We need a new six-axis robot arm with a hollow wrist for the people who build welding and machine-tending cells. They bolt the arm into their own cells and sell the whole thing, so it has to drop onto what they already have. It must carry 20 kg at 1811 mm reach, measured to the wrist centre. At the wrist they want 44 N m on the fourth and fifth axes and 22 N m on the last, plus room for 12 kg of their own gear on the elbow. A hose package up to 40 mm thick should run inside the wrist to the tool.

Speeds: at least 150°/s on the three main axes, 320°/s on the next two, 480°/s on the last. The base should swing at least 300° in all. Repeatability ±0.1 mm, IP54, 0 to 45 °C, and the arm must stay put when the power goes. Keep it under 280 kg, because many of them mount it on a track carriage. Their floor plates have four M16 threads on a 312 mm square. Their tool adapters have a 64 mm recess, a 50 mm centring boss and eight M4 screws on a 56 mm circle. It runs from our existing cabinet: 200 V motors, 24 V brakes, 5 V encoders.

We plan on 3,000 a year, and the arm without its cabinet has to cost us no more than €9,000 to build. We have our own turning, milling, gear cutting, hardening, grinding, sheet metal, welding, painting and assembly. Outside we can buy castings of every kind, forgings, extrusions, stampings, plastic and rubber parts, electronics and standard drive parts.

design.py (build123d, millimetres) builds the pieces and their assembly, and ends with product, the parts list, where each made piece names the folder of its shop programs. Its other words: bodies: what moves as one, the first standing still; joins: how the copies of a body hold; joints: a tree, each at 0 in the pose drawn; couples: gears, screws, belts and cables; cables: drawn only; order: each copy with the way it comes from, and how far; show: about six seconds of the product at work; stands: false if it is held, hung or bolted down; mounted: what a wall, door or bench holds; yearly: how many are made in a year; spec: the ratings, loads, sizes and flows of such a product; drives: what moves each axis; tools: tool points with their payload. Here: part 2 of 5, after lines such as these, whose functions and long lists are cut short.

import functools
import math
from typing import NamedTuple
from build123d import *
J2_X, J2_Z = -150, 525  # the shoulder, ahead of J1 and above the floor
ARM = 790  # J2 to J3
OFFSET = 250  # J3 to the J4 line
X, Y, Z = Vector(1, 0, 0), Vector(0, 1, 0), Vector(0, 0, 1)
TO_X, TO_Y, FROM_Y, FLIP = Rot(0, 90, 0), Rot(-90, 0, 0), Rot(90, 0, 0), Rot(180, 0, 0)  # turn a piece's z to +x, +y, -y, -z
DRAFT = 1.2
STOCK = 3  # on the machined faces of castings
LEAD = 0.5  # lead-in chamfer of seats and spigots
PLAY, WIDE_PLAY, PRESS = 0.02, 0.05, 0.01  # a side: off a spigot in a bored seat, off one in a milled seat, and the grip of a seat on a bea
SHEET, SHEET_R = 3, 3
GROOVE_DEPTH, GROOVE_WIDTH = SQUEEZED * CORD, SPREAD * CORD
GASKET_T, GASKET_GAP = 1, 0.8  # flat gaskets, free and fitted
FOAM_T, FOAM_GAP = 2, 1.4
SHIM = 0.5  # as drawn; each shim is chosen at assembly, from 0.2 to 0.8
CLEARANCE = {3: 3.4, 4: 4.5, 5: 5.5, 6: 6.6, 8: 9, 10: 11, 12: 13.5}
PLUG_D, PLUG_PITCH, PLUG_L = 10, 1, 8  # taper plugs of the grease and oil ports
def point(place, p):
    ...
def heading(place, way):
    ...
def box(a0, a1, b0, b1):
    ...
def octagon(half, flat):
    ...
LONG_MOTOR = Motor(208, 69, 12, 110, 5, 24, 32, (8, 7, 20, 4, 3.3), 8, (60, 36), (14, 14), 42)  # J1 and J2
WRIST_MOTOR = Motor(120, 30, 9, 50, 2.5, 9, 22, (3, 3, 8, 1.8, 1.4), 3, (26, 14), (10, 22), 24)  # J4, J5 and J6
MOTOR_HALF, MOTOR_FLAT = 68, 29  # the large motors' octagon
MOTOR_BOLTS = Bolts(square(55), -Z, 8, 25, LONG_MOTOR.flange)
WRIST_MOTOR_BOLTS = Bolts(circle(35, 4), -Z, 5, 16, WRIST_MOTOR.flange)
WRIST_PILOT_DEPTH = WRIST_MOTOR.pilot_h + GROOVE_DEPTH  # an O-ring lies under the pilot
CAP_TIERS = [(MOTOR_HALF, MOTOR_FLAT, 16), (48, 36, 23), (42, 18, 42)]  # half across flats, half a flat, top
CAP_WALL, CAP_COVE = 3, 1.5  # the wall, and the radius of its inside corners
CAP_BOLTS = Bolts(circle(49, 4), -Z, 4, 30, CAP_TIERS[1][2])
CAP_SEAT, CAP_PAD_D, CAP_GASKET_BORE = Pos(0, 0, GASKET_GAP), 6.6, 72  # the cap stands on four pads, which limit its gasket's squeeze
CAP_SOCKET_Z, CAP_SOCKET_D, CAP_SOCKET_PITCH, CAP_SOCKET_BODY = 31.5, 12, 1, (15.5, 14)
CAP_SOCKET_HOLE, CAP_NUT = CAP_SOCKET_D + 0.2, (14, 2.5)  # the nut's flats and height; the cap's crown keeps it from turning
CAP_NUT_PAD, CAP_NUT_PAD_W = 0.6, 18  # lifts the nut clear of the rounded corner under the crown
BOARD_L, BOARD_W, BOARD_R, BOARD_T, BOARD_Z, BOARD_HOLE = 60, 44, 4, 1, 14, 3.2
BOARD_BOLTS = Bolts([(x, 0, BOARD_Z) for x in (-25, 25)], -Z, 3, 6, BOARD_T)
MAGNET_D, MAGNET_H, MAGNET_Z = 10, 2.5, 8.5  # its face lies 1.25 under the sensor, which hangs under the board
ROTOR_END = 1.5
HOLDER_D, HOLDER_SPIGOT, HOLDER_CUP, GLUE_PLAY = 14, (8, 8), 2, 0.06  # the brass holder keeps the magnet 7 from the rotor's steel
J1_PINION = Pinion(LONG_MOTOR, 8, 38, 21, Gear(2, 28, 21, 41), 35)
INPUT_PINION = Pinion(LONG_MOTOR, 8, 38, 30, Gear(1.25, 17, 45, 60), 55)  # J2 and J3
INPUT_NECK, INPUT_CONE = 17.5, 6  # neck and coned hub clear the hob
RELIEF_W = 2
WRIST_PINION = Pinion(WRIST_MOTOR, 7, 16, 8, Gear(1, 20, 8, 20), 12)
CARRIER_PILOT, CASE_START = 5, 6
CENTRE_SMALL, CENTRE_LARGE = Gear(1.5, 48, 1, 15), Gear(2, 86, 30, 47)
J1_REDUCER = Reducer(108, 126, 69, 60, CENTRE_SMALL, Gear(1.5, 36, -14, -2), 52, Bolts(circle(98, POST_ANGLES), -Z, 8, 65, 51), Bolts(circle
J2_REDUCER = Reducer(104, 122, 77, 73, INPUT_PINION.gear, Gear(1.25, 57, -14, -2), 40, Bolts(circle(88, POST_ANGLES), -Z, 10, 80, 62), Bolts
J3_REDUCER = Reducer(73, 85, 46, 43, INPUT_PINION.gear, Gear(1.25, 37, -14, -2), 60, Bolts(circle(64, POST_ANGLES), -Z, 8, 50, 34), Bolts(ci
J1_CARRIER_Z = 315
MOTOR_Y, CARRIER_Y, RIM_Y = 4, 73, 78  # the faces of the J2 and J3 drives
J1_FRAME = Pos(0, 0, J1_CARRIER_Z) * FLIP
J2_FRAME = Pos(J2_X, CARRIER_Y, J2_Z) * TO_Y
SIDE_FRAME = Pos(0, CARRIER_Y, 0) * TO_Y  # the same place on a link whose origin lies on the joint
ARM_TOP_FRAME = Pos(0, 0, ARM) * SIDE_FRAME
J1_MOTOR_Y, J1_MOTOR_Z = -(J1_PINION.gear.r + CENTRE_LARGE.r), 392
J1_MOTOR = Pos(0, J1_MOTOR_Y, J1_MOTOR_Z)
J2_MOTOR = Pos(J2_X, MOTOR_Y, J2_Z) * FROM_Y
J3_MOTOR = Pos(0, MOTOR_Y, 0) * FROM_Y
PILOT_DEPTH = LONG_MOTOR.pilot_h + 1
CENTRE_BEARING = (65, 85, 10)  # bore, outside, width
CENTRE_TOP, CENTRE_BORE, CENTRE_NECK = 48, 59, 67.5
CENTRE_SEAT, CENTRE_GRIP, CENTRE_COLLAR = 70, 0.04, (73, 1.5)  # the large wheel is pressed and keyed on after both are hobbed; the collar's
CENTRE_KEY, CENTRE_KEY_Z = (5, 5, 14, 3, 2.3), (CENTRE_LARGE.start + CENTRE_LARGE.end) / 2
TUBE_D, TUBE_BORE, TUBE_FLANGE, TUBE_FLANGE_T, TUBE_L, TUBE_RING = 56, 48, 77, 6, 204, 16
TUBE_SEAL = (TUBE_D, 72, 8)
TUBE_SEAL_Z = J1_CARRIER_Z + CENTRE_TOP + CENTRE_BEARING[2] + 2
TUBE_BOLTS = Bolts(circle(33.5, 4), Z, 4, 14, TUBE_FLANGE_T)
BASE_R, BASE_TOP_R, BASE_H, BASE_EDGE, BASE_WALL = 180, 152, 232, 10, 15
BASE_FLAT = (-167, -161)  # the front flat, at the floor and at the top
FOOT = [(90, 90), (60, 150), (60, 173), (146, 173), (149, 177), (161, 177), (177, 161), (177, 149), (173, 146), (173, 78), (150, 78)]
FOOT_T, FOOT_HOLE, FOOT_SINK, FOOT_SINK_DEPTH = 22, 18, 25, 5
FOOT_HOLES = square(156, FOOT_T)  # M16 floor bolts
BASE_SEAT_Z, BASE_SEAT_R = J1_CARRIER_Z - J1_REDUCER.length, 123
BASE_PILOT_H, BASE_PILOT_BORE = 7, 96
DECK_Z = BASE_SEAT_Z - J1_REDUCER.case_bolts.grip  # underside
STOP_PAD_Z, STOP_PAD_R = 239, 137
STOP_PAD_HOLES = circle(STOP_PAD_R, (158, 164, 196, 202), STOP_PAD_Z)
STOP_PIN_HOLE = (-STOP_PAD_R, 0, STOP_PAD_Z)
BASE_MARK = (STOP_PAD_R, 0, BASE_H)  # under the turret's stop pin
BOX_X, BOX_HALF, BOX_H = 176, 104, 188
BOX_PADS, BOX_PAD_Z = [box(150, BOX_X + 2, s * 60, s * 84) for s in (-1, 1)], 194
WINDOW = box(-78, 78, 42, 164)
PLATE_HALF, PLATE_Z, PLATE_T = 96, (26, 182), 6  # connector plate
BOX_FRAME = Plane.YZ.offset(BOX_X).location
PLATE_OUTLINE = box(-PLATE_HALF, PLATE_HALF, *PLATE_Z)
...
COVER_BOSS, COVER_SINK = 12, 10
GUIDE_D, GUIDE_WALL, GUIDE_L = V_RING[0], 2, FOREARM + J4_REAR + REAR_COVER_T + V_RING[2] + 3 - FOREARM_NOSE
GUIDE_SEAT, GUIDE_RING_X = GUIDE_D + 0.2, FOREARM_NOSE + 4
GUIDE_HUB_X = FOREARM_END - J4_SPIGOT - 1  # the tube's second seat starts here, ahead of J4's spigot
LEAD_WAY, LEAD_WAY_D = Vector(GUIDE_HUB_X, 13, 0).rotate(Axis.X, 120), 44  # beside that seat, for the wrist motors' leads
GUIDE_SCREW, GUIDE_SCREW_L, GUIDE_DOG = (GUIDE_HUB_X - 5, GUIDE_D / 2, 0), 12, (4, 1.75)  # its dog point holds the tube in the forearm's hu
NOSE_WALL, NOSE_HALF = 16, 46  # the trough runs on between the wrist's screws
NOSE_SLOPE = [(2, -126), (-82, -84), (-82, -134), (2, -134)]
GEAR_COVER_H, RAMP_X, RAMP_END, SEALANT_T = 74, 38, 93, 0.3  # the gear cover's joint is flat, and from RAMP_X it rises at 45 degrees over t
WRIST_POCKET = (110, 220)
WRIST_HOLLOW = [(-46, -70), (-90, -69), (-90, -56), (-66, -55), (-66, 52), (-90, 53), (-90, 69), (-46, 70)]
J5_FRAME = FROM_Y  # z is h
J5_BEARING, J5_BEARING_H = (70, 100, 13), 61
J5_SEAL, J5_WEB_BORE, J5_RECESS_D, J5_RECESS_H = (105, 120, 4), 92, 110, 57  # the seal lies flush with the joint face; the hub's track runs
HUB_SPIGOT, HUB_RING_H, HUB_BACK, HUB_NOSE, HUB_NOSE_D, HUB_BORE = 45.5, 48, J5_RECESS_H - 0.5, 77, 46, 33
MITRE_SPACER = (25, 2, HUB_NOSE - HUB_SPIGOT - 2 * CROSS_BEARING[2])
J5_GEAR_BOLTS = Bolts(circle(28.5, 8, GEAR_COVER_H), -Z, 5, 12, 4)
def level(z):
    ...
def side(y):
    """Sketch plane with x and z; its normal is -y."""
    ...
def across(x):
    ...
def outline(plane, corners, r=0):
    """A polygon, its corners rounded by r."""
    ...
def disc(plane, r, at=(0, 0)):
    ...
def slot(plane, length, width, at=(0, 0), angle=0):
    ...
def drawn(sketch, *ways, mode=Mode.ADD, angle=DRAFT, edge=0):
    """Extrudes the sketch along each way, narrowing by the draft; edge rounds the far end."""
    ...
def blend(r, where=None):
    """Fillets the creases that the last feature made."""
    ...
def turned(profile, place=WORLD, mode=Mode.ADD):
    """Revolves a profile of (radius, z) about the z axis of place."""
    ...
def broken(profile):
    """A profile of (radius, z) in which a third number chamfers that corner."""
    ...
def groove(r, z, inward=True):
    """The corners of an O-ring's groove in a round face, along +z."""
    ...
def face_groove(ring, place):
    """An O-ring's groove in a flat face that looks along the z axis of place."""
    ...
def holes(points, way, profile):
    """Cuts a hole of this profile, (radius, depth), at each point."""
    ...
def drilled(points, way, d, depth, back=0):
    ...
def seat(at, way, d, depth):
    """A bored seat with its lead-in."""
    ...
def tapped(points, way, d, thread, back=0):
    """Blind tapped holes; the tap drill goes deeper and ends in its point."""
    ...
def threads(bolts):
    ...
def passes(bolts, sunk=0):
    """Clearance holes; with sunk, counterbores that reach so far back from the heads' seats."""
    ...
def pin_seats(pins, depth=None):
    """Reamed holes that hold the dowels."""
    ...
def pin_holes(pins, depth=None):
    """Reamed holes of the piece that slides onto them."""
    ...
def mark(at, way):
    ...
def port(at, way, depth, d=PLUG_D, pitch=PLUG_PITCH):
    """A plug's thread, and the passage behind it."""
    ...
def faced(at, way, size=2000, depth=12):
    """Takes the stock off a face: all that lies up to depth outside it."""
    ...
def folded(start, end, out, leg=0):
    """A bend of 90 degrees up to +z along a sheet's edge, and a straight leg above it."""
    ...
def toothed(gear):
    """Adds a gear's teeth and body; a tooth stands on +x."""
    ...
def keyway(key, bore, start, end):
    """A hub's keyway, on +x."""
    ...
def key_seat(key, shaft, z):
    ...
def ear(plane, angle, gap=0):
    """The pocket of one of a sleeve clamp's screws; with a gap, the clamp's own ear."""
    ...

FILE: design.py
def gear_chamber(drive, hypoid):
    """The pocket of a spur pair, and the bored seat of the hypoid pinion's sleeve."""
    down, mouth = heading(drive, -Z), drive * Pos(0, 0, CHAMBER_H)
    drilled([mouth.position], down, WHEEL_ROOM, CHAMBER_H + SLEEVE_FLANGE_T)
    drilled([point(mouth, X * SPUR_CENTRES)], down, PINION_ROOM, CHAMBER_H)
    for angle in EAR_ANGLES:
        extrude(ear(Plane(drive * hypoid.clamp), angle), CHAMBER_H, mode=Mode.SUBTRACT)
    seat(point(drive, -Z * SLEEVE_FLANGE_T), down, SLEEVE_D, hypoid.seat - SLEEVE_FLANGE_T)
    threads(SLEEVE_BOLTS.at(drive * hypoid.clamp))


def side_drive_seats(reducer, frame, motor):
    """The seats of the J2 or J3 reducer and of its motor, in line on both sides of a casting."""
    seat(point(frame, (0, 0, CARRIER_PILOT)), -Y, 2 * reducer.bore, CARRIER_PILOT)
    threads(reducer.carrier_bolts.at(frame))
    pin_seats(reducer.carrier_pin.at(frame))
    seat(motor.position, Y, LONG_MOTOR.pilot, PILOT_LIP + 1)
    threads(MOTOR_BOLTS.at(motor))


def bosses(reducer, frame, floor):
    """Leaves a boss round each of a carrier's screws and round its dowel, from the chamber's floor out through its mouth."""
    bolts = reducer.carrier_bolts.at(frame)
    for p in [*bolts.points, *reducer.carrier_pin.at(frame).points]:
        drawn(disc(Plane(p + bolts.way * floor, z_dir=bolts.way), bolts.d + 0.5), -bolts.way * (floor + 25), mode=Mode.SUBTRACT)


def side_drive_room(centre, chamber_r, reducer, frame):
    """The cast hollow for the planets and the pinion, open to both sides."""
    lip = MOTOR_Y + PILOT_LIP
    turned([(0, -8), (PILOT_CORED / 2, -8), (PILOT_CORED / 2, lip), (WAIST_R, lip), (WAIST_R + 1, CHAMBER_Y), (chamber_r - 0.8, CHAMBER_Y), (chamber_r, RIM_Y + 8), (0, RIM_Y + 8)], Pos(centre) * TO_Y)
    bosses(reducer, frame, CARRIER_Y - CHAMBER_Y + 1)


# ================================================================ base
@functools.cache
def base_body():
    with BuildPart() as body:
        with BuildSketch(Plane.XZ) as cone:
            Polygon((0, -STOCK), (BASE_R, -STOCK), (BASE_TOP_R, BASE_H), (0, BASE_H), align=None)
            fillet(cone.vertices().group_by(Axis.Y)[-1].sort_by(Axis.X)[-1], BASE_EDGE)
        revolve(axis=Axis.Z)
        extrude(outline(Plane.XZ, [(BASE_FLAT[0], -STOCK), (BASE_FLAT[1], BASE_H), (-200, BASE_H), (-200, -STOCK)]), BASE_R, both=True, mode=Mode.SUBTRACT)
        for sx, sy in box(-1, 1, -1, 1):
            drawn(outline(level(-STOCK), [(sx * x, sy * y) for x, y in FOOT], 3.5), Z * (FOOT_T + STOCK), edge=2.5)
            blend(5, lambda p: p.Z > 0)
        drawn(outline(level(-STOCK), box(60, BOX_X + 7, -BOX_HALF, BOX_HALF), 6), Z * (BOX_H + STOCK), edge=1.5)
        blend(6, lambda p: p.Z > 150)
        for pad in BOX_PADS:
            drawn(outline(level(BOX_H - 3), pad, 4), Z * (BOX_PAD_Z - BOX_H + 3), edge=1.5)
        top, pilot = BASE_SEAT_Z + STOCK, J1_REDUCER.bore + STOCK
        turned([(BASE_PILOT_BORE - 1, BASE_H - 1), (BASE_SEAT_R + 0.5, BASE_H - 1), (BASE_SEAT_R, top), (pilot, top), (pilot - 0.3, top + BASE_PILOT_H), (BASE_PILOT_BORE, top + BASE_PILOT_H)])
        drawn(disc(level(BASE_H - 1), 44), Z * 10)  # boss of the cable tube
        with BuildSketch(level(BASE_H - 10)) as pad:  # for a stop at a reduced J1 range
            SlotArc(Edge.make_circle(STOP_PAD_R, start_angle=156, end_angle=204), 22)
        drawn(pad.sketch, Z * (STOP_PAD_Z - BASE_H + 10), edge=1.5)
    return body.part


@functools.cache
def base_room():
    """The hollow under the deck, with the window to the connector plate.."""
    top = DECK_Z - 2
    with BuildPart() as room:
        with BuildSketch(Plane.XZ) as cone:
            Polygon((0, -10), (BASE_R - 32, -10), (BASE_R - 32, 14), (BASE_R - BASE_WALL - 4, 28), (BASE_TOP_R - BASE_WALL + 2, top), (0, top), align=None)
            fillet(cone.vertices().group_by(Axis.Y)[-1].sort_by(Axis.X)[-1], 8)
        revolve(axis=Axis.Z)
        extrude(outline(Plane.XZ, [(BASE_FLAT[0] + BASE_WALL, -10), (BASE_FLAT[1] + BASE_WALL, BASE_H), (-200, BASE_H), (-200, -10)]), BASE_R, both=True, mode=Mode.SUBTRACT)
        extrude(outline(across(60), WINDOW, 10), BOX_X - 50)
    return room.part


def make_base():
    with BuildPart() as base:
        add(base_body())
        add(base_room(), mode=Mode.SUBTRACT)
        faced((0, 0, 0), -Z)
        extrude(outline(across(BOX_X), box(-120, 120, -STOCK, 200)), 12, mode=Mode.SUBTRACT)
        pilot, top = J1_REDUCER.bore - WIDE_PLAY, BASE_SEAT_Z + BASE_PILOT_H
        turned(broken([(60, top), (pilot, top, LEAD), (pilot, BASE_SEAT_Z), (130, BASE_SEAT_Z), (130, top + 10), (60, top + 10)]), mode=Mode.SUBTRACT)
        passes(J1_REDUCER.case_bolts.at(J1_FRAME), 6)
        pin_seats(J1_REDUCER.case_pin.at(J1_FRAME))
        drilled([(0, 0, DECK_Z)], -Z, TUBE_FLANGE + 3, 6)
        seat((0, 0, DECK_Z), Z, TUBE_D, 32)
        threads(TUBE_BOLTS.at(Pos(0, 0, DECK_Z)))
        holes(FOOT_HOLES, -Z, [(FOOT_SINK / 2, -1), (FOOT_SINK / 2, FOOT_SINK_DEPTH), (FOOT_HOLE / 2, FOOT_SINK_DEPTH), (FOOT_HOLE / 2, FOOT_T)])
        tapped(STOP_PAD_HOLES, -Z, 6, 10)
        drilled([STOP_PIN_HOLE], -Z, 16, 6)
        mark(BASE_MARK, -Z)
        threads(PLATE_BOLTS.at(BOX_FRAME))
        threads(BASE_EARTH_BOLT.at(BOX_FRAME))
        drilled([J1_OUTLET], X, PLUG_D, 2)
        port(J1_OUTLET, -X, J1_OUTLET_L)
    return base.part


def make_connector_plate():
    with BuildPart() as plate:
        extrude(outline(Plane.XY, PLATE_OUTLINE, 5), PLATE_T)
        passes(PLATE_BOLTS)
        drilled(EARTH_BOLT.points, Z, EARTH_BOLT.d, PLATE_T)
        for at, cut, bolts in plate_units():
            extrude(outline(Plane.XY.shift_origin(at), box(-cut[0] / 2, cut[0] / 2, -cut[1] / 2, cut[1] / 2), 2), PLATE_T, mode=Mode.SUBTRACT)
            drilled(bolts.at(Pos(*at)).points, Z, bolts.d, PLATE_T)
    return plate.part


def make_plate_gasket():
    with BuildPart() as gasket:
        extrude(outline(Plane.XY, PLATE_OUTLINE, 5), GASKET_T)
        extrude(outline(Plane.XY, WINDOW, 10), GASKET_T, mode=Mode.SUBTRACT)
        drilled(PLATE_BOLTS.points, Z, CLEARANCE[PLATE_BOLTS.d], GASKET_T)
    return gasket.part


def plate_units():
    return [*[(at, SOCKET_CUT, SOCKET_BOLTS) for at in SOCKET_AT], (BATTERY_AT, BATTERY_CUT, BATTERY_BOLTS)]


TUBE_PROFILE = broken([(TUBE_BORE / 2, -TUBE_FLANGE_T, 1), (TUBE_FLANGE / 2, -TUBE_FLANGE_T, LEAD), (TUBE_FLANGE / 2, 0), (TUBE_D / 2 - WIDE_PLAY, 0), *groove(TUBE_D / 2 - WIDE_PLAY, TUBE_RING), (TUBE_D / 2 - WIDE_PLAY, TUBE_L, 1.5), (TUBE_BORE / 2, TUBE_L, 1)])


def make_cable_tube():
    with BuildPart() as tube:
        turned(TUBE_PROFILE)
        passes(TUBE_BOLTS)
    return tube.part


# ================================================================ turret
@functools.cache
def turret_body():
    parting, far = side(TURRET_PARTING), Y * (RIM_Y - 1 - TURRET_PARTING)
    to = lambda y: Y * (y - TURRET_PARTING)
    with BuildPart() as wall:  # the front wall, which wraps round the J2 motor
        drawn(outline(parting, FRONT_WALL), to(-90))
        turned([(0, -62), (102, -62), (105, 24), (0, 24)], Pos(J2_X, 0, J2_Z) * TO_Y)
        drawn(outline(side(-100), MOTOR_BAY, 5), Y * (100 + MOTOR_Y - STOCK), mode=Mode.SUBTRACT)
        extrude(outline(across(0), FRONT_EDGE, 12), -300, mode=Mode.SUBTRACT)
    with BuildPart() as body:
        turned(DECK)
        fillet([e for e in body.edges().filter_by(GeomType.CIRCLE) if e.center().Z > TURRET_Z], 5)
        drawn(outline(parting, DECK_REAR), to(0), far)
        turned(CHEEK, Pos(J2_X, 0, J2_Z) * TO_Y)
        fillet([e for e in body.edges().filter_by(GeomType.CIRCLE) if abs(e.radius - CHEEK[2][0]) < 0.01], 30)
        drawn(outline(parting, PEDESTAL), to(14), far)
        add(wall.part)
        drawn(outline(parting, FRONT_STOP, 7), to(48), far, edge=3)
        drawn(outline(parting, REAR_STOP, 6), to(48), far, edge=3)
        drawn(outline(parting, OUTLET), to(-38), far)
        drawn(outline(parting, TAIL, 5), to(TAIL_Y), far)
        drawn(outline(parting, EYE_BOSS, 5), to(EYE_BOSS_Y), far)
        drawn(outline(parting, MOTOR_PAD), to(MOTOR_PAD_EDGE), far)
        for s in (-1, 1):
            extrude(outline(level(360), [(s * 59, MOTOR_PAD_EDGE), (s * 80, MOTOR_PAD_EDGE), (s * 80, MOTOR_PAD_EDGE + 21)]), 50, mode=Mode.SUBTRACT)
            drawn(outline(parting, box(s * LUG_X - 20, s * LUG_X + 20, 296, 347), 7), to(LUG_Y - 2), to(2 - LUG_Y))
            loft([outline(side(y), [(s * LUG_X - half, LUG_Z + 10), (s * LUG_X + half, LUG_Z + 10), (s * LUG_X, top)]) for y, half, top in GUSSET], ruled=True)
        drawn(outline(parting, PINION_CASE), to(PINION_CASE_Y))
        drawn(disc(side(PINION_CASE_Y + 1), J1_PORT_BOSS / 2, (J1_PORT[0], J1_PORT[2])), Y * (J1_PORT[1] - PINION_CASE_Y - 3))
        low, lean = TURRET_Z - 5.9, math.tan(math.radians(1.05))
        extrude(outline(across(0), [(TURRET_PARTING - 300, low + 300 * lean), (TURRET_PARTING, low), (TURRET_PARTING + 300, low + 300 * lean), (400, 280), (-300, 280)]), 300, both=True, mode=Mode.SUBTRACT)
    return body.part


@functools.cache
def turret_rooms():
    """The gear chambers of J1 and J2.."""
    with BuildPart() as j1:
        turned(broken([(0, 295), (J1_CHAMBER_R + 1.5, 295), (J1_CHAMBER_R, J1_CHAMBER_Z, 3), (38, J1_CHAMBER_Z), (37.5, 371), (25, 371), (24, 412), (0, 412)]))
        bosses(J1_REDUCER, J1_FRAME, J1_CHAMBER_Z - J1_CARRIER_Z + 1)
    with BuildPart() as j2:
        side_drive_room((J2_X, 0, J2_Z), J2_CHAMBER_R, J2_REDUCER, J2_FRAME)
    return j1.part, j2.part


def make_turret():
    with BuildPart() as turret:
        add(turret_body())
        add(turret_rooms(), mode=Mode.SUBTRACT)
        # J1
        faced((0, 0, TURRET_Z), -Z)
        seat((0, 0, TURRET_Z), Z, 2 * J1_REDUCER.bore, CARRIER_PILOT)
        threads(J1_REDUCER.carrier_bolts.at(J1_FRAME))
        pin_seats(J1_REDUCER.carrier_pin.at(J1_FRAME))
        pin_seats(STOP_PIN)
        seat((0, 0, J1_CHAMBER_Z), Z, CENTRE_BEARING[1], TUBE_SEAL_Z - 2 - J1_CHAMBER_Z)
        seat((0, 0, TUBE_SEAL_Z - 2), Z, TUBE_SEAL[1], TUBE_SEAL[2] + 2)
        drilled([(0, 0, TUBE_SEAL_Z)], Z, OUTLET_BORE, 50)
        extrude(outline(level(J1_MOTOR_Z), box(-100, 100, -200, J1_MOTOR_Y + 72)), 12, mode=Mode.SUBTRACT)
        seat(J1_MOTOR.position, -Z, LONG_MOTOR.pilot, PILOT_DEPTH)
        drilled([J1_MOTOR.position], -Z, PINION_POCKET_D, J1_MOTOR_Z - PINION_POCKET_Z)
        threads(MOTOR_BOLTS.at(J1_MOTOR))
        drilled(TURRET_FIXING, Z, FIXING_D, 45)
        for lugs, way in ((LUG_HOLES, Y), (FAR_LUG_HOLES, -Y)):
            drilled(lugs, -way, 46, 4)
            tapped(lugs, way, 12, 14)
        extrude(outline(level(TAIL_Z), TAIL_FLAT, 10), 8, mode=Mode.SUBTRACT)
        threads(TURRET_CLIP_BOLT)
        drilled([J1_PORT], -Y, J1_PORT_BOSS + 2, 4)
        port(J1_PORT, Y, 28)
        # J2
        drilled([(J2_X, RIM_Y, J2_Z)], Y, 256, STOCK + 1)
        extrude(outline(side(MOTOR_Y), box(*MOTOR_FACE), MOTOR_FACE_R), STOCK + 1, mode=Mode.SUBTRACT)
        side_drive_seats(J2_REDUCER, J2_FRAME, J2_MOTOR)
        port(J2_PORT, Y, CHAMBER_Y)
        threads(GUARD_BOLTS)
        drilled([EYE_HOLE], Z, EYE_FACE, 20)
        tapped(EYE_HOLES, -Z, EYE_THREAD, EYE_DEPTH)
        mark(TURRET_MARK, X)
    return turret.part


def make_cable_guard():
    """Carries the harness's branch to the J2 motor; x and y are the turret's x and z."""
    edge = GUARD_Z[1] - SHEET - SHEET_R
    with BuildPart() as guard:
        extrude(outline(Plane.XY, box(*GUARD_X, GUARD_Z[0], edge)), SHEET)
        folded((GUARD_X[0], edge, 0), (GUARD_X[1], edge, 0), Y, GUARD_LIP)
        drilled([(p[0], p[2], 0) for p in GUARD_BOLTS.points], Z, CLEARANCE[GUARD_BOLTS.d], SHEET)
        for at in GUARD_SLOTS:
            extrude(slot(Plane.XY, *GUARD_SLOT, at, 90), SHEET, mode=Mode.SUBTRACT)
    return guard.part


def centre_gear_profile(rim):
    """Two journals, the small gear's rim, a neck in which the hob runs out, and the wheel's collar and seat."""
    journal, width, small, large = CENTRE_BEARING[0] / 2, CENTRE_BEARING[2], CENTRE_SMALL, CENTRE_LARGE
    neck, collar, wheel = CENTRE_NECK / 2, CENTRE_COLLAR[0] / 2, (CENTRE_SEAT + CENTRE_GRIP) / 2
    teeth = [(neck, small.start), (rim, small.start), (rim, small.end), (neck, small.end)] if rim else []
    return broken([(CENTRE_BORE / 2, -width, LEAD), (journal, -width, LEAD), (journal, 0), (neck, 0), *teeth, (neck, large.start - CENTRE_COLLAR[1]), (collar, large.start - CENTRE_COLLAR[1]), (collar, large.start),
                   (wheel, large.start), (wheel, CENTRE_TOP, LEAD), (journal, CENTRE_TOP), (journal, CENTRE_TOP + width, LEAD), (CENTRE_BORE / 2, CENTRE_TOP + width, LEAD)])


def make_centre_gear():
    with BuildPart() as gear:
        turned(centre_gear_profile(0))
        toothed(CENTRE_SMALL)
        drilled([(0, 0, 0)], Z, CENTRE_BORE, CENTRE_TOP)
        key_seat(CENTRE_KEY, CENTRE_SEAT, CENTRE_KEY_Z)
    return gear.part


CENTRE_WHEEL = CENTRE_LARGE._replace(start=0, end=CENTRE_LARGE.end - CENTRE_LARGE.start)


def make_centre_wheel():
    with BuildPart() as wheel:
        toothed(CENTRE_WHEEL)
        seat((0, 0, 0), Z, CENTRE_SEAT, CENTRE_WHEEL.end)
        keyway(CENTRE_KEY, CENTRE_SEAT, 0, CENTRE_WHEEL.end)
    return wheel.part


def pinion_hub(sizes):
    """The corners of a pinion's hub, and of its neck if it has one."""
    r, neck = sizes.hub / 2, INPUT_NECK / 2
    if sizes.gear.start > sizes.hub_l:
        return [(r, 0, LEAD), (r, sizes.hub_l, INPUT_CONE), (neck, sizes.hub_l), (neck, sizes.gear.start)]
    return [(r, 0, LEAD), (r, sizes.hub_l)]


def pinion(sizes):
    gear, motor = sizes.gear, sizes.motor
    with BuildPart() as part:
        turned(broken([(0, 0), *pinion_hub(sizes), (0, gear.start)]))
        toothed(gear)
        seat((0, 0, 0), Z, motor.shaft + PLAY, sizes.depth)
        drilled([(0, 0, 0)], Z, CLEARANCE[motor.end_screw], gear.end)
        keyway(motor.key, motor.shaft, 0, sizes.keyway_l)
        drilled([(0, 0, sizes.keyway_l)], Z, 2 * sizes.relief[0], RELIEF_W)
    return part.part


def make_j1_pinion():
    return pinion(J1_PINION)


def make_input_pinion():
    return pinion(INPUT_PINION)


def make_wrist_pinion():
    return pinion(WRIST_PINION)


@functools.cache
def encoder_cap_shell():
    """The cap as it is moulded: its outside, and the room under it."""
    with BuildPart() as outside:
        floor = 0
        for half, flat, top in CAP_TIERS:
            drawn(outline(level(floor), octagon(half, flat), 2), Z * (top - floor), angle=2)
            floor = top
        for angle in range(45, 360, 90):  # two ribs guard each screw
            for y in (-5.5, 5.5):
                drawn(outline(Plane(Rot(0, 0, angle) * Pos(0, y, CAP_TIERS[1][2])), box(40, 52, -1.2, 1.2)), Z * 15, angle=1.5)
    with BuildPart() as room:
        floor = 0
        for half, flat, top in CAP_TIERS:
            drawn(outline(level(floor), octagon(half - CAP_WALL, flat - 0.4 * CAP_WALL), CAP_WALL), Z * (top - CAP_WALL - floor), angle=2, edge=CAP_COVE)
            floor = top - CAP_WALL
        pad = box(-CAP_NUT_PAD_W / 2, CAP_NUT_PAD_W / 2, CAP_SOCKET_AT[1], CAP_NUT_AT.Y + 0.05)
        drawn(outline(level(floor), pad), Z * (CAP_TIERS[1][2] - floor), mode=Mode.SUBTRACT, angle=0.5)
        for p in CAP_BOLTS.points:
            drawn(disc(level(CAP_BOLTS.grip), 4.7, (p.X, p.Y)), -Z * CAP_BOLTS.grip, mode=Mode.SUBTRACT, angle=1)
    return outside.part, room.part


def cap_screw_holes():
    r = CLEARANCE[CAP_BOLTS.d] / 2
    return [(r, 0), (r + 0.3, CAP_BOLTS.grip)]


CAP_SOCKET_AT = (0, -CAP_TIERS[2][0] + 0.6, CAP_SOCKET_Z)
CAP_NUT_AT = Vector(CAP_SOCKET_AT) + Y * (CAP_WALL + CAP_NUT_PAD)


def make_encoder_cap():
    outside, room = encoder_cap_shell()
    with BuildPart() as cap:
        add(outside)
        add(room, mode=Mode.SUBTRACT)
        holes(CAP_BOLTS.seats, -Z, cap_screw_holes())
        drilled([CAP_SOCKET_AT], Y, CAP_SOCKET_HOLE, 5)
        drilled([CAP_SOCKET_AT], -Y, 16, 2)
    return cap.part


def make_cap_gasket():
    with BuildPart() as gasket:
        extrude(outline(Plane.XY, octagon(MOTOR_HALF, MOTOR_FLAT), 2), GASKET_T)
        drilled([(0, 0, 0)], Z, CAP_GASKET_BORE, GASKET_T)
        drilled(CAP_BOLTS.points, Z, CAP_PAD_D + 0.4, GASKET_T)
    return gasket.part


HOLDER_TOP = MAGNET_Z + HOLDER_CUP - ROTOR_END
HOLDER_PROFILE = broken([(0, -HOLDER_SPIGOT[1]), (HOLDER_SPIGOT[0] / 2, -HOLDER_SPIGOT[1], LEAD), (HOLDER_SPIGOT[0] / 2, 0), (HOLDER_D / 2, 0), (HOLDER_D / 2, HOLDER_TOP, 0.3),
                         ((MAGNET_D + GLUE_PLAY) / 2, HOLDER_TOP, 0.3), ((MAGNET_D + GLUE_PLAY) / 2, HOLDER_TOP - HOLDER_CUP), (0, HOLDER_TOP - HOLDER_CUP)])


def make_magnet_holder():
    with BuildPart() as holder:
        turned(HOLDER_PROFILE)
    return holder.part


def make_encoder_board():
    with BuildPart() as board:
        extrude(outline(Plane.XY, box(-BOARD_L / 2, BOARD_L / 2, -BOARD_W / 2, BOARD_W / 2), BOARD_R), BOARD_T)
        drilled([(p[0], p[1], 0) for p in BOARD_BOLTS.points], Z, BOARD_HOLE, BOARD_T)
    return board.part


# ================================================================ upper arm
def tangent(waist, z, r, way):
    """Where a line from a point of the waist touches the hub of radius r at z."""
    dx, dz = waist[0], waist[1] - z
    angle = math.atan2(dz, dx) + way * math.acos(r / math.hypot(dx, dz))
    return r * math.cos(angle), z + r * math.sin(angle)

def arm_skin(wall):
    """The arm's outline drawn from the parting and cut to its side view; with a wall, that much smaller."""
    waist = [(w - wall, z) for w, z in WAIST]
    low, high = tangent(waist[0], 0, HUB_R - wall, -1), tangent(waist[1], ARM, TOP_R - wall, 1)
    with BuildSketch(side(ARM_PARTING)) as plan:
        with BuildLine():
            for s in (1, -1):
                FilletPolyline(*[(s * x, z) for x, z in (low, *waist, high)], radius=300)
            ThreePointArc(low, (0, wall - HUB_R), (-low[0], low[1]))
            ThreePointArc(high, (0, ARM + TOP_R - wall), (-high[0], high[1]))
        make_face()
    with BuildSketch(Plane.YZ) as profile:
        Polygon((ARM_IN + wall, ARM_BACK[0][1]), *[(y - wall * 1.05, z) for y, z in ARM_BACK], (ARM_IN + wall, ARM_BACK[-1][1]), align=None)
        fillet([v for v in profile.vertices() if ARM_BACK[0][1] < v.Y < ARM_BACK[-1][1]], 80)
    with BuildPart() as skin:
        drawn(plan.sketch, Y * 110)
        extrude(plan.sketch, 30, dir=-Y)
        extrude(profile.sketch, 200, both=True, mode=Mode.INTERSECT)
        faces = [f for f in skin.faces() if abs(f.normal_at().Y) > 0.5]
        rims = [e for f in faces for e in f.edges() if not (e.geom_type == GeomType.LINE and abs(e.tangent_at().X) > 0.999)]
        fillet(rims, ARM_EDGE - wall)
    return skin.part


@functools.cache
def arm_body():
    with BuildPart() as body:
        add(arm_skin(0))
        drawn(disc(side(ARM_PARTING), HUB_RIM_R), Y * (ARM_IN - 2 - ARM_PARTING))
        drawn(disc(side(ARM_PARTING), TOP_R - 2, (0, ARM)), Y * (ARM_IN - 1 - ARM_PARTING))
        drawn(outline(side(ARM_IN), HUB_TAB) & disc(side(ARM_IN), HUB_TAB_R), Y * (HUB_TAB_Y - ARM_IN))
        drawn(slot(side(ARM_IN + 8), 2 * (PAD_HOLES[1][0] + PAD_R), 2 * PAD_R + 2, (0, BUMPER_Z)), Y * (PAD_Y - 2 - ARM_IN - 8), edge=2)
        blend(6)
        drawn(outline(side(ARM_IN + 8), TOP_PAD, 11), Y * (TOP_PAD_Y - ARM_IN - 8), edge=3)
        blend(4, lambda p: p.Z < TOP_PAD[0][1] + 12)
        for x, y, z in CLIP_BOLTS.points:
            drawn(disc(side(y - 16), 11, (x, z)), Y * 18)
        drawn(disc(side(240), HUB_POCKET[0] + 2), Y * (HUB_POCKET[1] - 240), mode=Mode.SUBTRACT)
        drawn(disc(side(240), TOP_POCKET[0] + 2, (0, ARM)), Y * (TOP_POCKET[1] - 240), mode=Mode.SUBTRACT)
        drawn(disc(side(100), J3_REDUCER.case - STOCK, (0, ARM)), Y * (TOP_FLOOR - STOCK - 100), mode=Mode.SUBTRACT)
        drawn(disc(side(100), TOP_LAND, (0, ARM)), Y * (TOP_FLOOR + FLOOR_RELIEF - 100), mode=Mode.SUBTRACT)
    return body.part


@functools.cache
def arm_rooms():
    """The hollow of the waist with its two core holes, and the recess for the J2 reducer.."""
    with BuildPart() as waist:
        add(arm_skin(ARM_WALL))
        extrude(outline(side(90), box(-150, 150, *ARM_ROOM)), 150, dir=Y, mode=Mode.INTERSECT)
        for x, y, z in CLIP_BOLTS.points:
            drilled([(x, y, z)], -Y, 22, 20)
        for x, _, z in CORE_HOLES:
            extrude(disc(side(190), CORE_HOLE_D / 2, (x, z)), 45, dir=Y)
    with BuildPart() as recess:
        step, pilot = HUB_FLOOR - HUB_PILOT - STOCK, J2_REDUCER.case - STOCK
        turned([(0, 95), (HUB_RECESS_R + 1, 95), (HUB_RECESS_R, step), (pilot, step), (pilot - 0.3, HUB_FLOOR - STOCK), (HUB_LAND, HUB_FLOOR - STOCK), (HUB_LAND - 0.3, HUB_FLOOR + FLOOR_RELIEF), (0, HUB_FLOOR + FLOOR_RELIEF)], TO_Y)
    return waist.part, recess.part


def make_upper_arm():
    with BuildPart() as arm:
        add(arm_body())
        add(arm_rooms(), mode=Mode.SUBTRACT)
        drilled([(0, HUB_FLOOR - HUB_PILOT, 0)], -Y, 2 * HUB_RECESS_R - 2, STOCK + 1)
        seat((0, HUB_FLOOR - HUB_PILOT, 0), Y, 2 * J2_REDUCER.case, HUB_PILOT)
        passes(J2_REDUCER.case_bolts.at(SIDE_FRAME), 40)
        seat((0, ARM_IN - 1, ARM), Y, 2 * J3_REDUCER.case, TOP_FLOOR - ARM_IN + 1)
        passes(J3_REDUCER.case_bolts.at(ARM_TOP_FRAME), 80)
        pin_seats(J2_REDUCER.case_pin.at(SIDE_FRAME))
        pin_seats(J3_REDUCER.case_pin.at(ARM_TOP_FRAME))
        extrude(outline(side(TOP_PAD_Y + TOP_NOTCH_DEPTH), box(TOP_NOTCH_X - TOP_NOTCH_W / 2, TOP_NOTCH_X + TOP_NOTCH_W / 2, TOP_PAD[0][1] - 4, TOP_PAD[2][1] + 4)), 10, mode=Mode.SUBTRACT)
        mark(ARM_MARK, X)
        drilled(BUMPER_BOLT.points, -Y, BUMPER_D + 2, 5)
        for at in ARM_PORTS:
            port(at, -Y, 0)
        threads(BUMPER_BOLT)
        tapped(PAD_HOLES, Y, BUMPER_BOLT.d, BUMPER_BOLT.thread)
        drilled(CLIP_BOLTS.points, Y, 25, 5)
        threads(CLIP_BOLTS)
        drilled(ARM_LUGS, Y, LUG_FLAT, 3)
        drilled(CORE_HOLES, -Y, CORE_PLUG_D, CORE_PLUG_H + 4, 5)
        faced((0, 0, GATE_FLAT), -Z)  # where the gate is dressed off
    return arm.part


# ================================================================ elbow
def j4_section(x, half, flat, crown, height):
    """The J4 housing's octagon; its top and bottom fall away from the parting."""
    right = [(crown, height[0] + 1.2), (half, flat[0]), (half, flat[1]), (crown, height[1] - 1.2)]
    corners = [(0, height[0]), *right, (0, height[1]), *[(-y, z) for y, z in reversed(right)]]
    with BuildSketch(across(x)) as section:
        Polygon(*[(y, z + OFFSET) for y, z in corners], align=None)
        fillet([v for v in section.vertices() if v.X], 12)
    return section.sketch


@functools.cache
def elbow_body():
    parting = side(0)
    with BuildPart() as housing:
        loft([j4_section(*row) for row in J4_ROWS], ruled=True)
        front, rear = J4_FRONT - 5, J4_REAR + 5
        extrude(outline(level(100), [(front, 0), (front + 2.5, -110), (rear - 2.5, -110), (rear, 0), (rear - 2.5, 110), (front + 2.5, 110)]), 300, mode=Mode.INTERSECT)
    with BuildPart() as body:
        add(housing.part)
        drawn(outline(parting, WEB, 6), Y * (WEB_Y + 2), edge=3)
        drawn(outline(side(WEB_Y + 3), WEB_WINDOW, 8), -Y * (WEB_Y + 3), mode=Mode.SUBTRACT)
        drawn(disc(parting, J3_BOSS_R + 2), Y * (RIM_Y + STOCK))
        for p in MOTOR_BOLTS.at(J3_MOTOR).points:
            drawn(disc(parting, 13, (p.X, p.Z)), Y * 34)
        drawn(outline(parting, STRAP_LUG, 3), Y * STRAP_LUG_Y)
        drawn(outline(parting, SHELF, 7), Y * SHELF_Y, edge=3)
        drawn(outline(parting, SHELF_TAIL, 5), Y * (SHELF_Y + 1))
        drawn(outline(parting, NECK, 5), Y * NECK_Y, Y * WEB_Y, edge=2.5)
        drawn(outline(parting, NECK_RIB, 5), Y * NECK_RIB_Y)
        drawn(outline(parting, SIDE_PAD, 6), Y * SIDE_PAD_Y, edge=3)
        drawn(slot(parting, 68, 20, (SIDE_STRIP_X, OFFSET + 18), 90), Y * (SIDE_STRIP_Y - 1.5))
        drawn(disc(parting, 17, (GLASS_AT[0], GLASS_AT[2])), Y * (GLASS_AT[1] - 2))
        drawn(outline(side(-110), NECK_POCKET, 5), Y * (110 + NECK_POCKET_Y), mode=Mode.SUBTRACT)
    return body.part


@functools.cache
def elbow_rooms():
    """The J4 oil chamber with the cable room behind it, and the J3 gear chamber.."""
    with BuildPart() as j4:
        bore, rear = J4_CHAMBER_D / 2 - STOCK, J4_REAR_BORE / 2 - STOCK
        turned([(0, -30), (bore, -30), (bore, SEAL_PLATE_Z + STOCK), (rear, SEAL_PLATE_Z + STOCK), (rear, J4_REAR - J4_FRONT + 30), (0, J4_REAR - J4_FRONT + 30)], J4_FRAME)
        for (corners, (start, end)), plane, way in ((WELL, side, Y), (WEB_HOLLOW, side, Y), (SHELF_HOLLOW, level, Z)):
            extrude(outline(plane(start), corners, 5), end - start, dir=way)
        extrude(disc(level(SHELF_Z - 12), SLEEVE_D / 2 - STOCK, (J4_PINION_X, J4_PINION_Y)), 110)
    with BuildPart() as j3:
        side_drive_room((0, 0, 0), J3_CHAMBER_R, J3_REDUCER, SIDE_FRAME)
    return j4.part, j3.part


def make_elbow_housing():
    with BuildPart() as elbow:
        add(elbow_body())
        add(elbow_rooms(), mode=Mode.SUBTRACT)
        # J3
        drilled([(0, RIM_Y, 0)], Y, 2 * J3_BOSS_R + 10, STOCK + 1)
        drilled([J3_MOTOR.position], -Y, 186, MOTOR_Y)
        side_drive_seats(J3_REDUCER, SIDE_FRAME, J3_MOTOR)
        drilled([J3_PORT], X, 16, 10)
        port(J3_PORT, -X, 24)
        mark(ELBOW_MARK, -Vector(ELBOW_MARK.X, 0, ELBOW_MARK.Z))
        for frame, bolts, pad in WEB_PADS:
            extrude(outline(Plane(frame), pad, 8), 3, mode=Mode.SUBTRACT)
            threads(bolts.at(frame))
        # J4
        faced((J4_FRONT, 0, OFFSET), -X, 260)
        extrude(outline(across(J4_REAR), box(-120, 120, OFFSET + REAR_FACE[0], OFFSET + REAR_FACE[1]), 10), 20, mode=Mode.SUBTRACT)
        drilled([J4_FRAME.position], X, J4_CHAMBER_D, SEAL_PLATE_Z)
        drilled([J4_FRAME.position], X, J4_CAP_REBATE, GROOVE_DEPTH)
        seat(J4_FRAME.position + X * GROOVE_DEPTH, X, J4_SEAT_D, J4_GEAR_Z - GROOVE_DEPTH)
        extrude(outline(across(NECK_WINDOW_X), NECK_WINDOW, 6), -30, mode=Mode.SUBTRACT)
        threads(J4_CAP_BOLTS.at(J4_FRAME))
        plate = J4_FRAME * Pos(0, 0, SEAL_PLATE_Z)
        drilled([plate.position], X, J4_REAR_BORE, 80)
        seat(plate.position, -X, SEAL_PLATE_SEAT, SEAL_PLATE_SPIGOT + 1)
        threads(SEAL_PLATE_BOLTS.at(plate))
        threads(REAR_COVER_BOLTS.at(REAR_FRAME))
        extrude(outline(level(SHELF_Z), SHELF_SEAT, 10), -10, mode=Mode.SUBTRACT)
        gear_chamber(J4_DRIVE, J4_HYPOID)
        pin_seats(J4_PLATE_PINS)
        threads(J4_PLATE_BOLTS)
        threads(SHROUD_BOLTS)
        extrude(outline(level(SHROUD_Z[0] + SHEET), STRAP_SEAT, 8), -8, mode=Mode.SUBTRACT)
        threads(STRAP_BOLTS)
        drilled([GLASS_AT], -Y, 32, 4)
        port(GLASS_AT, Y, 60, GLASS_THREAD, GLASS_PITCH)
        drilled([J4_PORT], -Y, 16, 4)
        port(J4_PORT, Y, 68)
        drilled(SIDE_HOLES, -Y, 12, 3)
        tapped(SIDE_HOLES, Y, 6, 8)
    return elbow.part


J4_SHAFT_PROFILE = broken([(J4_SHAFT_BORE / 2, J4_SHAFT_Z[0] - J4_SPIGOT, 1), (J4_SHAFT_D / 2 - WIDE_PLAY, J4_SHAFT_Z[0] - J4_SPIGOT, LEAD), *groove(J4_SHAFT_D / 2 - WIDE_PLAY, SPIGOT_RING_Z),
                           (J4_SHAFT_D / 2 - WIDE_PLAY, J4_SHAFT_Z[0]), (J4_SHAFT_FLANGE / 2, J4_SHAFT_Z[0], 1), (J4_SHAFT_FLANGE / 2, J4_BEARING_Z, LEAD),
                           (J4_BEARING[0] / 2, J4_BEARING_Z), (J4_BEARING[0] / 2, J4_GEAR_Z, LEAD), (J4_SHAFT_D / 2, J4_GEAR_Z), (J4_SHAFT_D / 2, J4_SHAFT_Z[1], 1.5), (J4_SHAFT_BORE / 2, J4_SHAFT_Z[1], 1)])


def make_j4_shaft():
    with BuildPart() as shaft:
        turned(J4_SHAFT_PROFILE)
        threads(J4_GEAR_BOLTS)
        passes(FOREARM_BOLTS)
        pin_seats(FOREARM_PIN)
    return shaft.part


def gear_shim(bore, outside, *sets):
    """Lies between a ring gear and its seat, under the gear's screws; its thickness sets the hypoid pair's backlash."""
    with BuildPart() as shim:
        extrude(disc(Plane.XY, outside / 2 - 0.2), SHIM)
        drilled([(0, 0, 0)], Z, bore + 0.4, SHIM)
        for bolts in sets:
            drilled([(p.X, p.Y, 0) for p in bolts.points], Z, CLEARANCE[bolts.d], SHIM)
    return shim.part


def make_j4_gear_shim():
    return gear_shim(J4_SHAFT_D, J4_BEARING[0], J4_GEAR_BOLTS, FOREARM_BOLTS)


def make_j5_gear_shim():
    return gear_shim(HUB_NOSE_D, J5_BEARING[0], J5_GEAR_BOLTS)


J4_CAP_PROFILE = broken([(J4_FRONT_SEAL[1] / 2, -J4_CAP_H, LEAD), (J4_CAP_NOSE, -J4_CAP_H), (J4_CAP_R, -8), (J4_CAP_R, 0, LEAD), (J4_BEARING[1] / 2, 0, LEAD), (J4_BEARING[1] / 2, J4_BEARING_Z - SHIM),
                         (J4_CAP_LIP, J4_BEARING_Z - SHIM), (J4_CAP_LIP, J4_FRONT_SEAL_Z), (J4_FRONT_SEAL[1] / 2, J4_FRONT_SEAL_Z)])


def make_j4_bearing_cap():
    with BuildPart() as cap:
        turned(J4_CAP_PROFILE)
        passes(J4_CAP_BOLTS, J4_CAP_H)
        mark(J4_CAP_MARK, Z)
    return cap.part


SEAL_PLATE_PROFILE = broken([(J4_REAR_SEAL[1] / 2, -SEAL_PLATE_SPIGOT, LEAD), (SEAL_PLATE_SEAT / 2 - WIDE_PLAY, -SEAL_PLATE_SPIGOT, LEAD), *groove(SEAL_PLATE_SEAT / 2 - WIDE_PLAY, -SEAL_PLATE_SPIGOT / 2), (SEAL_PLATE_SEAT / 2 - WIDE_PLAY, 0), (SEAL_PLATE_R, 0), (SEAL_PLATE_R, SEAL_PLATE_T, LEAD),
                             (J4_SHAFT_D / 2 + 2, SEAL_PLATE_T, LEAD), (J4_SHAFT_D / 2 + 2, J4_REAR_SEAL[2] - SEAL_PLATE_SPIGOT), (J4_REAR_SEAL[1] / 2, J4_REAR_SEAL[2] - SEAL_PLATE_SPIGOT)])


def make_j4_seal_plate():
    with BuildPart() as plate:
        turned(SEAL_PLATE_PROFILE)
        passes(SEAL_PLATE_BOLTS)
    return plate.part


def make_rear_cover():
    with BuildPart() as cover:
        extrude(outline(Plane.XY, REAR_COVER, 3), REAR_COVER_T)
        drilled([(0, 0, 0)], Z, GUIDE_D + 1, REAR_COVER_T)
        drilled([(*GLAND_AT, 0)], Z, GLAND_THREAD + 0.4, REAR_COVER_T)
        passes(REAR_COVER_BOLTS)
    return cover.part


def make_rear_gasket():
    with BuildPart() as gasket:
        extrude(outline(Plane.XY, REAR_COVER, 3), GASKET_T)
        drilled([(0, 0, 0)], Z, J4_REAR_BORE, GASKET_T)
        drilled(REAR_COVER_BOLTS.points, Z, CLEARANCE[REAR_COVER_BOLTS.d], GASKET_T)
    return gasket.part


def motor_seat(motor):
    """A wrist motor's pilot, the hole for its pinion, and its four threads, through a plate."""
    down = heading(motor, -Z)
    seat(motor.position, down, WRIST_MOTOR.pilot, WRIST_PILOT_DEPTH)
    drilled([motor.position], down, MOTOR_PLATE_HOLE, MOTOR_PLATE_T)
    drilled(WRIST_MOTOR_BOLTS.at(motor).points, down, WRIST_MOTOR_BOLTS.d, MOTOR_PLATE_T)


J4_PLATE_FRAME = Pos(J4_PINION_X, J4_PINION_Y, SHELF_Z) * FLIP
J4_PLATE_OUTLINE = box(J4_PLATE[0] - J4_PINION_X, J4_PLATE[1] - J4_PINION_X, J4_PINION_Y - J4_PLATE[3], J4_PINION_Y - J4_PLATE[2])


def make_j4_motor_plate():
    own = J4_PLATE_FRAME.inverse()
    with BuildPart() as plate:
        extrude(outline(Plane.XY, J4_PLATE_OUTLINE, 5), MOTOR_PLATE_T)
        motor_seat(own * J4_MOTOR)
        passes(J4_PLATE_BOLTS.at(own))
        passes(SHROUD_BOLTS.at(own))
        pin_holes(J4_PLATE_PINS.at(own), MOTOR_PLATE_T)
    return plate.part


def shroud_face():
    """The outline of the shroud's front, between its bends."""
    bend = SHEET + SHEET_R
    left, low, high = SHROUD_SIDE + bend, SHROUD_Z[0] + bend, SHROUD_Z[1] - bend
    return [(left, low), (SHROUD_LIP[1], low), *SHROUD_FACE, (SHROUD_FACE[-1][0], high), (left, high)]


def make_shroud():
    face = shroud_face()
    (left, low), high = face[0], face[-1][1]
    with BuildPart() as ties:
        for start, end in SHROUD_TIES:
            folded((start, SHROUD_TIE_Z, 0), (end, SHROUD_TIE_Z, 0), Y, SHROUD_TIE_L)
    with BuildPart() as shroud:
        extrude(outline(Plane.XY, face), SHEET)
        folded((left, low, 0), (left, high, 0), -X)
        extrude(outline(across(SHROUD_SIDE), SHROUD_CHEEK), SHEET)
        folded((SHROUD_TAB[0], high, 0), (SHROUD_TAB[1], high, 0), Y, SHROUD_TAB_L)
        folded((SHROUD_LIP[0], low, 0), (SHROUD_LIP[1], low, 0), -Y)
        extrude(outline(side(SHROUD_Z[0]), SHROUD_FLOOR), SHEET, dir=Y)
        add(side(SHROUD_Z[0] + SHEET).location * ties.part)
        drilled([SHROUD_ACCESS], Y, SHROUD_ACCESS_D, SHEET)
        passes(SHROUD_BOLTS.at(SHROUD_FRAME.inverse()))
        drilled(STRAP_BOLTS.at(SHROUD_FRAME.inverse()).seats, Y, STRAP_HOLE, SHEET)
    return shroud.part


def make_harness_bracket():
    """Takes the ties of the user's cables."""
    bend = SHEET + SHEET_R
    with BuildPart() as bracket:
        extrude(outline(Plane.XY, box(bend, BRACKET_L, -BRACKET_W / 2, BRACKET_W / 2)), SHEET)
        folded((bend, -BRACKET_W / 2, 0), (bend, BRACKET_W / 2, 0), -X, BRACKET_LIP)
        passes(BRACKET_BOLTS)
        drilled([(0, y, z) for y, z in BRACKET_HOLES], X, BRACKET_HOLE, SHEET)
    return bracket.part


# ================================================================ the drives of J4, J5 and J6
def sleeve_profile(length):
    """The two cups are pressed against a shoulder near the front; behind them the long sleeve is a sliding fit for the tail bearing."""
    outside, cup, width = SLEEVE_D / 2 - PLAY, PINION_BEARING[1] / 2 - PRESS, PINION_BEARING[2]
    slide, pair = TAIL_BEARING[1] / 2 + PLAY, SHORT_SLEEVE - length
    mouth = [(slide, SLEEVE_PROUD, 0.3), (slide, pair + 1), (cup, pair)] if pair else [(cup, SLEEVE_PROUD, 0.3)]
    return broken([(cup, -length, 0.3), (outside, -length, LEAD), (outside, -SLEEVE_FLANGE_T), (SLEEVE_FLANGE / 2, -SLEEVE_FLANGE_T), (SLEEVE_FLANGE / 2, SLEEVE_PROUD),
                   *mouth, (cup, pair - width), (SLEEVE_BORE / 2, pair - width), (SLEEVE_BORE / 2, width - length), (cup, width - length)])


def make_short_sleeve():
    with BuildPart() as sleeve:
        turned(sleeve_profile(SHORT_SLEEVE))
    return sleeve.part


def make_long_sleeve():
    with BuildPart() as sleeve:
        turned(sleeve_profile(LONG_SLEEVE))
    return sleeve.part


def make_sleeve_clamp():
    """Holds a sleeve down against the thrust of the hypoid pinion."""
    with BuildPart() as clamp:
        extrude(disc(Plane.XY, WHEEL_ROOM / 2 - SLEEVE_CLAMP_GAP), SLEEVE_CLAMP_T)
        for angle in EAR_ANGLES:
            extrude(ear(Plane.XY, angle, SLEEVE_CLAMP_GAP), SLEEVE_CLAMP_T)
        drilled([(0, 0, 0)], Z, SLEEVE_CLAMP_BORE, SLEEVE_CLAMP_T)
        drilled(SLEEVE_BOLTS.points, Z, CLEARANCE[SLEEVE_BOLTS.d], SLEEVE_CLAMP_T)
    return clamp.part


def spacer(d, wall, length):
    """A tube between two inner rings: it lets the shaft's nut be drawn tight; in a taper pair it is ground to suit the measured pair, and sets its preload."""
    with BuildPart() as tube:
        extrude(disc(Plane.XY, d / 2), length)
        drilled([(0, 0, 0)], Z, d - 2 * wall, length)
    return tube.part


def make_short_spacer():
    return spacer(*SHORT_SPACER)


def make_long_spacer():
    return spacer(*LONG_SPACER)


def make_mitre_spacer():
    return spacer(*MITRE_SPACER)


def make_spur_wheel():
    with BuildPart() as wheel:
        extrude(disc(Plane.XY, WHEEL_HUB / 2), WHEEL.start)
        toothed(WHEEL)
        seat((0, 0, 0), Z, WHEEL_BORE + PLAY, WHEEL.end)
        keyway(WHEEL_KEY, WHEEL_BORE, 0, WHEEL.end)
    return wheel.part


# ================================================================ forearm and wrist housing
def gear_side(x, half, shoulder, band, start, parting, wall=0):
    """A section of the gear side: flat top and bottom, two crowned slopes, and the band between them."""
    lean = math.tan(math.radians(DRAFT + 0.3))
    half, shoulder, band, edge = half - wall, shoulder - 0.6 * wall, band - wall, BAND - 0.2 * wall
    top = half - (shoulder - parting) * lean
    crown = (-(shoulder + band) / 2 - 2.5, (top + edge) / 2 + 1.5)
    inner = [(-start, half - (parting - start) * lean), (-parting, half)] if start < parting else [(-start, half)]
    with BuildSketch(across(x)) as section:
        with BuildLine():
            Polyline((-shoulder, -top), *[(y, -z) for y, z in reversed(inner)], *inner, (-shoulder, top))
            ThreePointArc((-shoulder, top), crown, (-band, edge))
            Line((-band, edge), (-band, -edge))
            ThreePointArc((-band, -edge), (crown[0], -crown[1]), (-shoulder, -top))
        make_face()
    return section.sketch


def back_side(x, half, r, start, wall=0):
    """A section of the forearm's trough: round about the J4 line, and widening to the joint face."""
    r, half = r - wall, half - wall
    touch = tangent((half, FOREARM_PARTING), 0, r, -1)
    with BuildSketch(across(x)) as section:
        with BuildLine():
            corners = [(-touch[1], touch[0]), (-FOREARM_PARTING, half), (-start, half - 0.03 * (start - FOREARM_PARTING))]
            Polyline(*corners, *[(y, -z) for y, z in reversed(corners)])
            ThreePointArc((corners[0][0], -corners[0][1]), (r, 0), corners[0])
        make_face()
    return section.sketch


def drafted_ends(front, rear, parting):
    """Trims a loft along x so that its ends fall away from the parting."""
    lean = 120 * math.tan(math.radians(DRAFT))
    extrude(outline(Plane.XY, [(front, -parting), (front + lean, -parting - 120), (rear - lean, -parting - 120), (rear, -parting), (rear - lean, 120 - parting), (front + lean, 120 - parting)]), 120, both=True, mode=Mode.INTERSECT)


@functools.cache
def forearm_body():
    rim = JOINT_H + 2.5
    with BuildPart() as body:
        loft([back_side(*row, rim) for row in BACK_ROWS], ruled=True)
        with BuildPart() as hub:
            extrude(outline(across(COVER_END - 4), FOREARM_HUB), FOREARM_END - COVER_END + 12)
            fillet([e for e in hub.edges().filter_by(Axis.X) if abs(e.center().Y + FOREARM_PARTING) > 1], 8)
            drafted_ends(COVER_END - 2.5, FOREARM_END + 8, FOREARM_PARTING)
        drafted_ends(FOREARM_NOSE - 4.5, FOREARM_END + 4.5, FOREARM_PARTING)
    return body.part


@functools.cache
def forearm_room():
    """The trough, open to the motor cover, and running on under the hub.."""
    with BuildPart() as room:
        loft([back_side(*row, 60, FOREARM_WALL) for row in TROUGH_ROWS], ruled=True)
        extrude(back_side(SEAM, *TROUGH_ROWS[0][1:], 60, FOREARM_WALL + 1) & outline(across(SEAM), box(-70, 70, -NOSE_HALF, NOSE_HALF)), SEAM - FOREARM_NOSE - NOSE_WALL, dir=-X)
        extrude(disc(across(COVER_END - 20), FOREARM_THROAT, THROAT_AT), FOREARM_END - FOREARM_WEB - COVER_END + 20)
        extrude(outline(across(HUB_HOLLOW_X), HUB_HOLLOW, 6), FOREARM_END - FOREARM_WEB - HUB_HOLLOW_X)
        drilled(COVER_BOLTS.points, Y, COVER_SINK + 6, 90, 20)
    return room.part

def make_forearm():
    with BuildPart() as forearm:
        add(forearm_body())
        add(forearm_room(), mode=Mode.SUBTRACT)
        extrude(outline(side(-JOINT_H), box(200, COVER_END, -100, 100)), 50, mode=Mode.SUBTRACT)
        faced((FOREARM_NOSE, 0, 0), -X)
        seat((FOREARM_NOSE, 0, 0), X, GUIDE_SEAT, NOSE_WALL + 1)
        drilled([(GUIDE_RING_X - GROOVE_WIDTH / 2, 0, 0)], X, GUIDE_D + 2 * GROOVE_DEPTH, GROOVE_WIDTH)
        faced((FOREARM_END, 0, 0), X)
        seat((FOREARM_END, 0, 0), -X, J4_SHAFT_D, FOREARM_END - GUIDE_HUB_X)
        seat((GUIDE_HUB_X, 0, 0), -X, GUIDE_SEAT, FOREARM_WEB - J4_SPIGOT)
        drilled([LEAD_WAY], -X, LEAD_WAY_D, FOREARM_WEB - J4_SPIGOT)
        face_groove(FOREARM_RING, FOREARM_J4 * Pos(0, 0, J4_SHAFT_Z[0]))
        threads(FOREARM_BOLTS.at(FOREARM_J4))
        pin_holes(FOREARM_PIN.at(FOREARM_J4))
        mark(FOREARM_MARK, Z)
        passes(WRIST_BOLTS, 80)
        for notch in WRIST_NOTCHES:
            extrude(outline(side(NOTCH_Y), notch, 8), 60, dir=Y, mode=Mode.SUBTRACT)
        passes(COVER_BOLTS)
        drilled(COVER_BOLTS.seats, Y, COVER_SINK, 60)
        pin_holes(WRIST_PINS)
        holes([GUIDE_SCREW], Y, [(3, -1), (3, 16), (4, 16), (4, 50)])
    return forearm.part


@functools.cache
def motor_cover_body():
    with BuildPart() as body:
        rows = [(SEAM - 3, *COVER_ROWS[0][1:]), *COVER_ROWS[1:-1], (COVER_END + 1, *COVER_ROWS[-1][1:])]
        loft([gear_side(*row, JOINT_H - 2, JOINT_H - 2) for row in rows], ruled=True)
        drafted_ends(SEAM - 2, COVER_ROWS[-1][0], JOINT_H - 2)
    return body.part


@functools.cache
def motor_cover_room():
    with BuildPart() as room:
        rows = [(SEAM - 8, *COVER_ROWS[0][1:]), (443, *COVER_ROWS[1][1:]), (490, *COVER_ROWS[2][1:]), (COVER_END - 6, 72.5, 64, 89)]
        loft([gear_side(*row, JOINT_H - 4, JOINT_H - 4, COVER_WALL) for row in rows], ruled=True)
        drafted_ends(SEAM - 20, COVER_END - 6.2, JOINT_H - 4)
        for x, _, z in COVER_BOLTS.points:
            drawn(slot(side(-125), COVER_BOSS + 8, COVER_BOSS + 2, (x, z + math.copysign(3, z)), 90), Y * 80, mode=Mode.SUBTRACT)
    return room.part


def make_motor_cover():
    with BuildPart() as cover:
        add(motor_cover_body())
        add(motor_cover_room(), mode=Mode.SUBTRACT)
        faced((0, -COVER_H, 0), Y)
        faced((COVER_ROWS[0][0], 0, 0), -X)
        threads(COVER_BOLTS.at(Pos(0, -GASKET_GAP, 0)))
    return cover.part


def make_cover_gasket():
    """Under the motor cover; x and y are the forearm's x and z."""
    with BuildPart() as gasket:
        extrude(outline(Plane.XY, COVER_GASKET, 1), GASKET_T)
        drilled([(x, z, 0) for x, _, z in COVER_BOLTS.points], Z, CLEARANCE[COVER_BOLTS.d], GASKET_T)
    return gasket.part


def make_seam_gasket():
    """A self-adhesive strip on the motor cover's open end; x and y are the forearm's y and z."""
    row = 0, *COVER_ROWS[0][1:]
    arch = gear_side(*row, COVER_H + 0.2, COVER_H + 0.2) - gear_side(*row, JOINT_H - 4, JOINT_H - 4, COVER_WALL)
    with BuildPart() as gasket:
        extrude(Plane.YZ.to_local_coords(arch), FOAM_T, dir=Z)
    return gasket.part


@functools.cache
def wrist_skin():
    """Wrist housing and gear cover as one: the beam, and the round nose with its sloping flat."""
    sections = [gear_side(*row, JOINT_H - 2.5, WRIST_PARTING) for row in WRIST_ROWS]
    with BuildPart() as skin:
        loft(sections, ruled=True)
        revolve(sections[0].face().split(Plane.XY, Keep.TOP), Axis.Y, -180)
        extrude(outline(Plane.XY, NOSE_SLOPE), 90, both=True, mode=Mode.SUBTRACT)
    return skin.part


def cover_side(flat=0, ramp=0):
    """All that lies on the gear cover's side of its joint, whose flat and ramp are moved that way by so much."""
    h, foot = GEAR_COVER_H + flat, RAMP_X + flat - ramp * math.sqrt(2)
    return outline(Plane.XY, [(-120, -h), (foot, -h), (foot + 70, -h - 70), (-120, -h - 70)])


@functools.cache
def wrist_housing_body():
    with BuildPart() as body:
        add(wrist_skin())
        drafted_ends(-100, SEAM + 4, WRIST_PARTING)
        extrude(cover_side(2.5, 2.5), 90, both=True, mode=Mode.SUBTRACT)
        r = J5_WEB_BORE / 2 - 2.5
        turned([(0, 40), (r, 40), (r - 0.6, WRIST_PARTING), (r + 0.2, 92), (0, 92)], J5_FRAME, Mode.SUBTRACT)
    return body.part


@functools.cache
def wrist_housing_room():
    """The pocket in the inner face, which reaches up on both sides of the sleeves' bores.."""
    with BuildPart() as room:
        extrude(outline(across(WRIST_POCKET[0] - 3), WRIST_HOLLOW, 4), WRIST_POCKET[1] - WRIST_POCKET[0] + 6, dir=X)
        drafted_ends(*WRIST_POCKET, JOINT_H - 5)
    return room.part
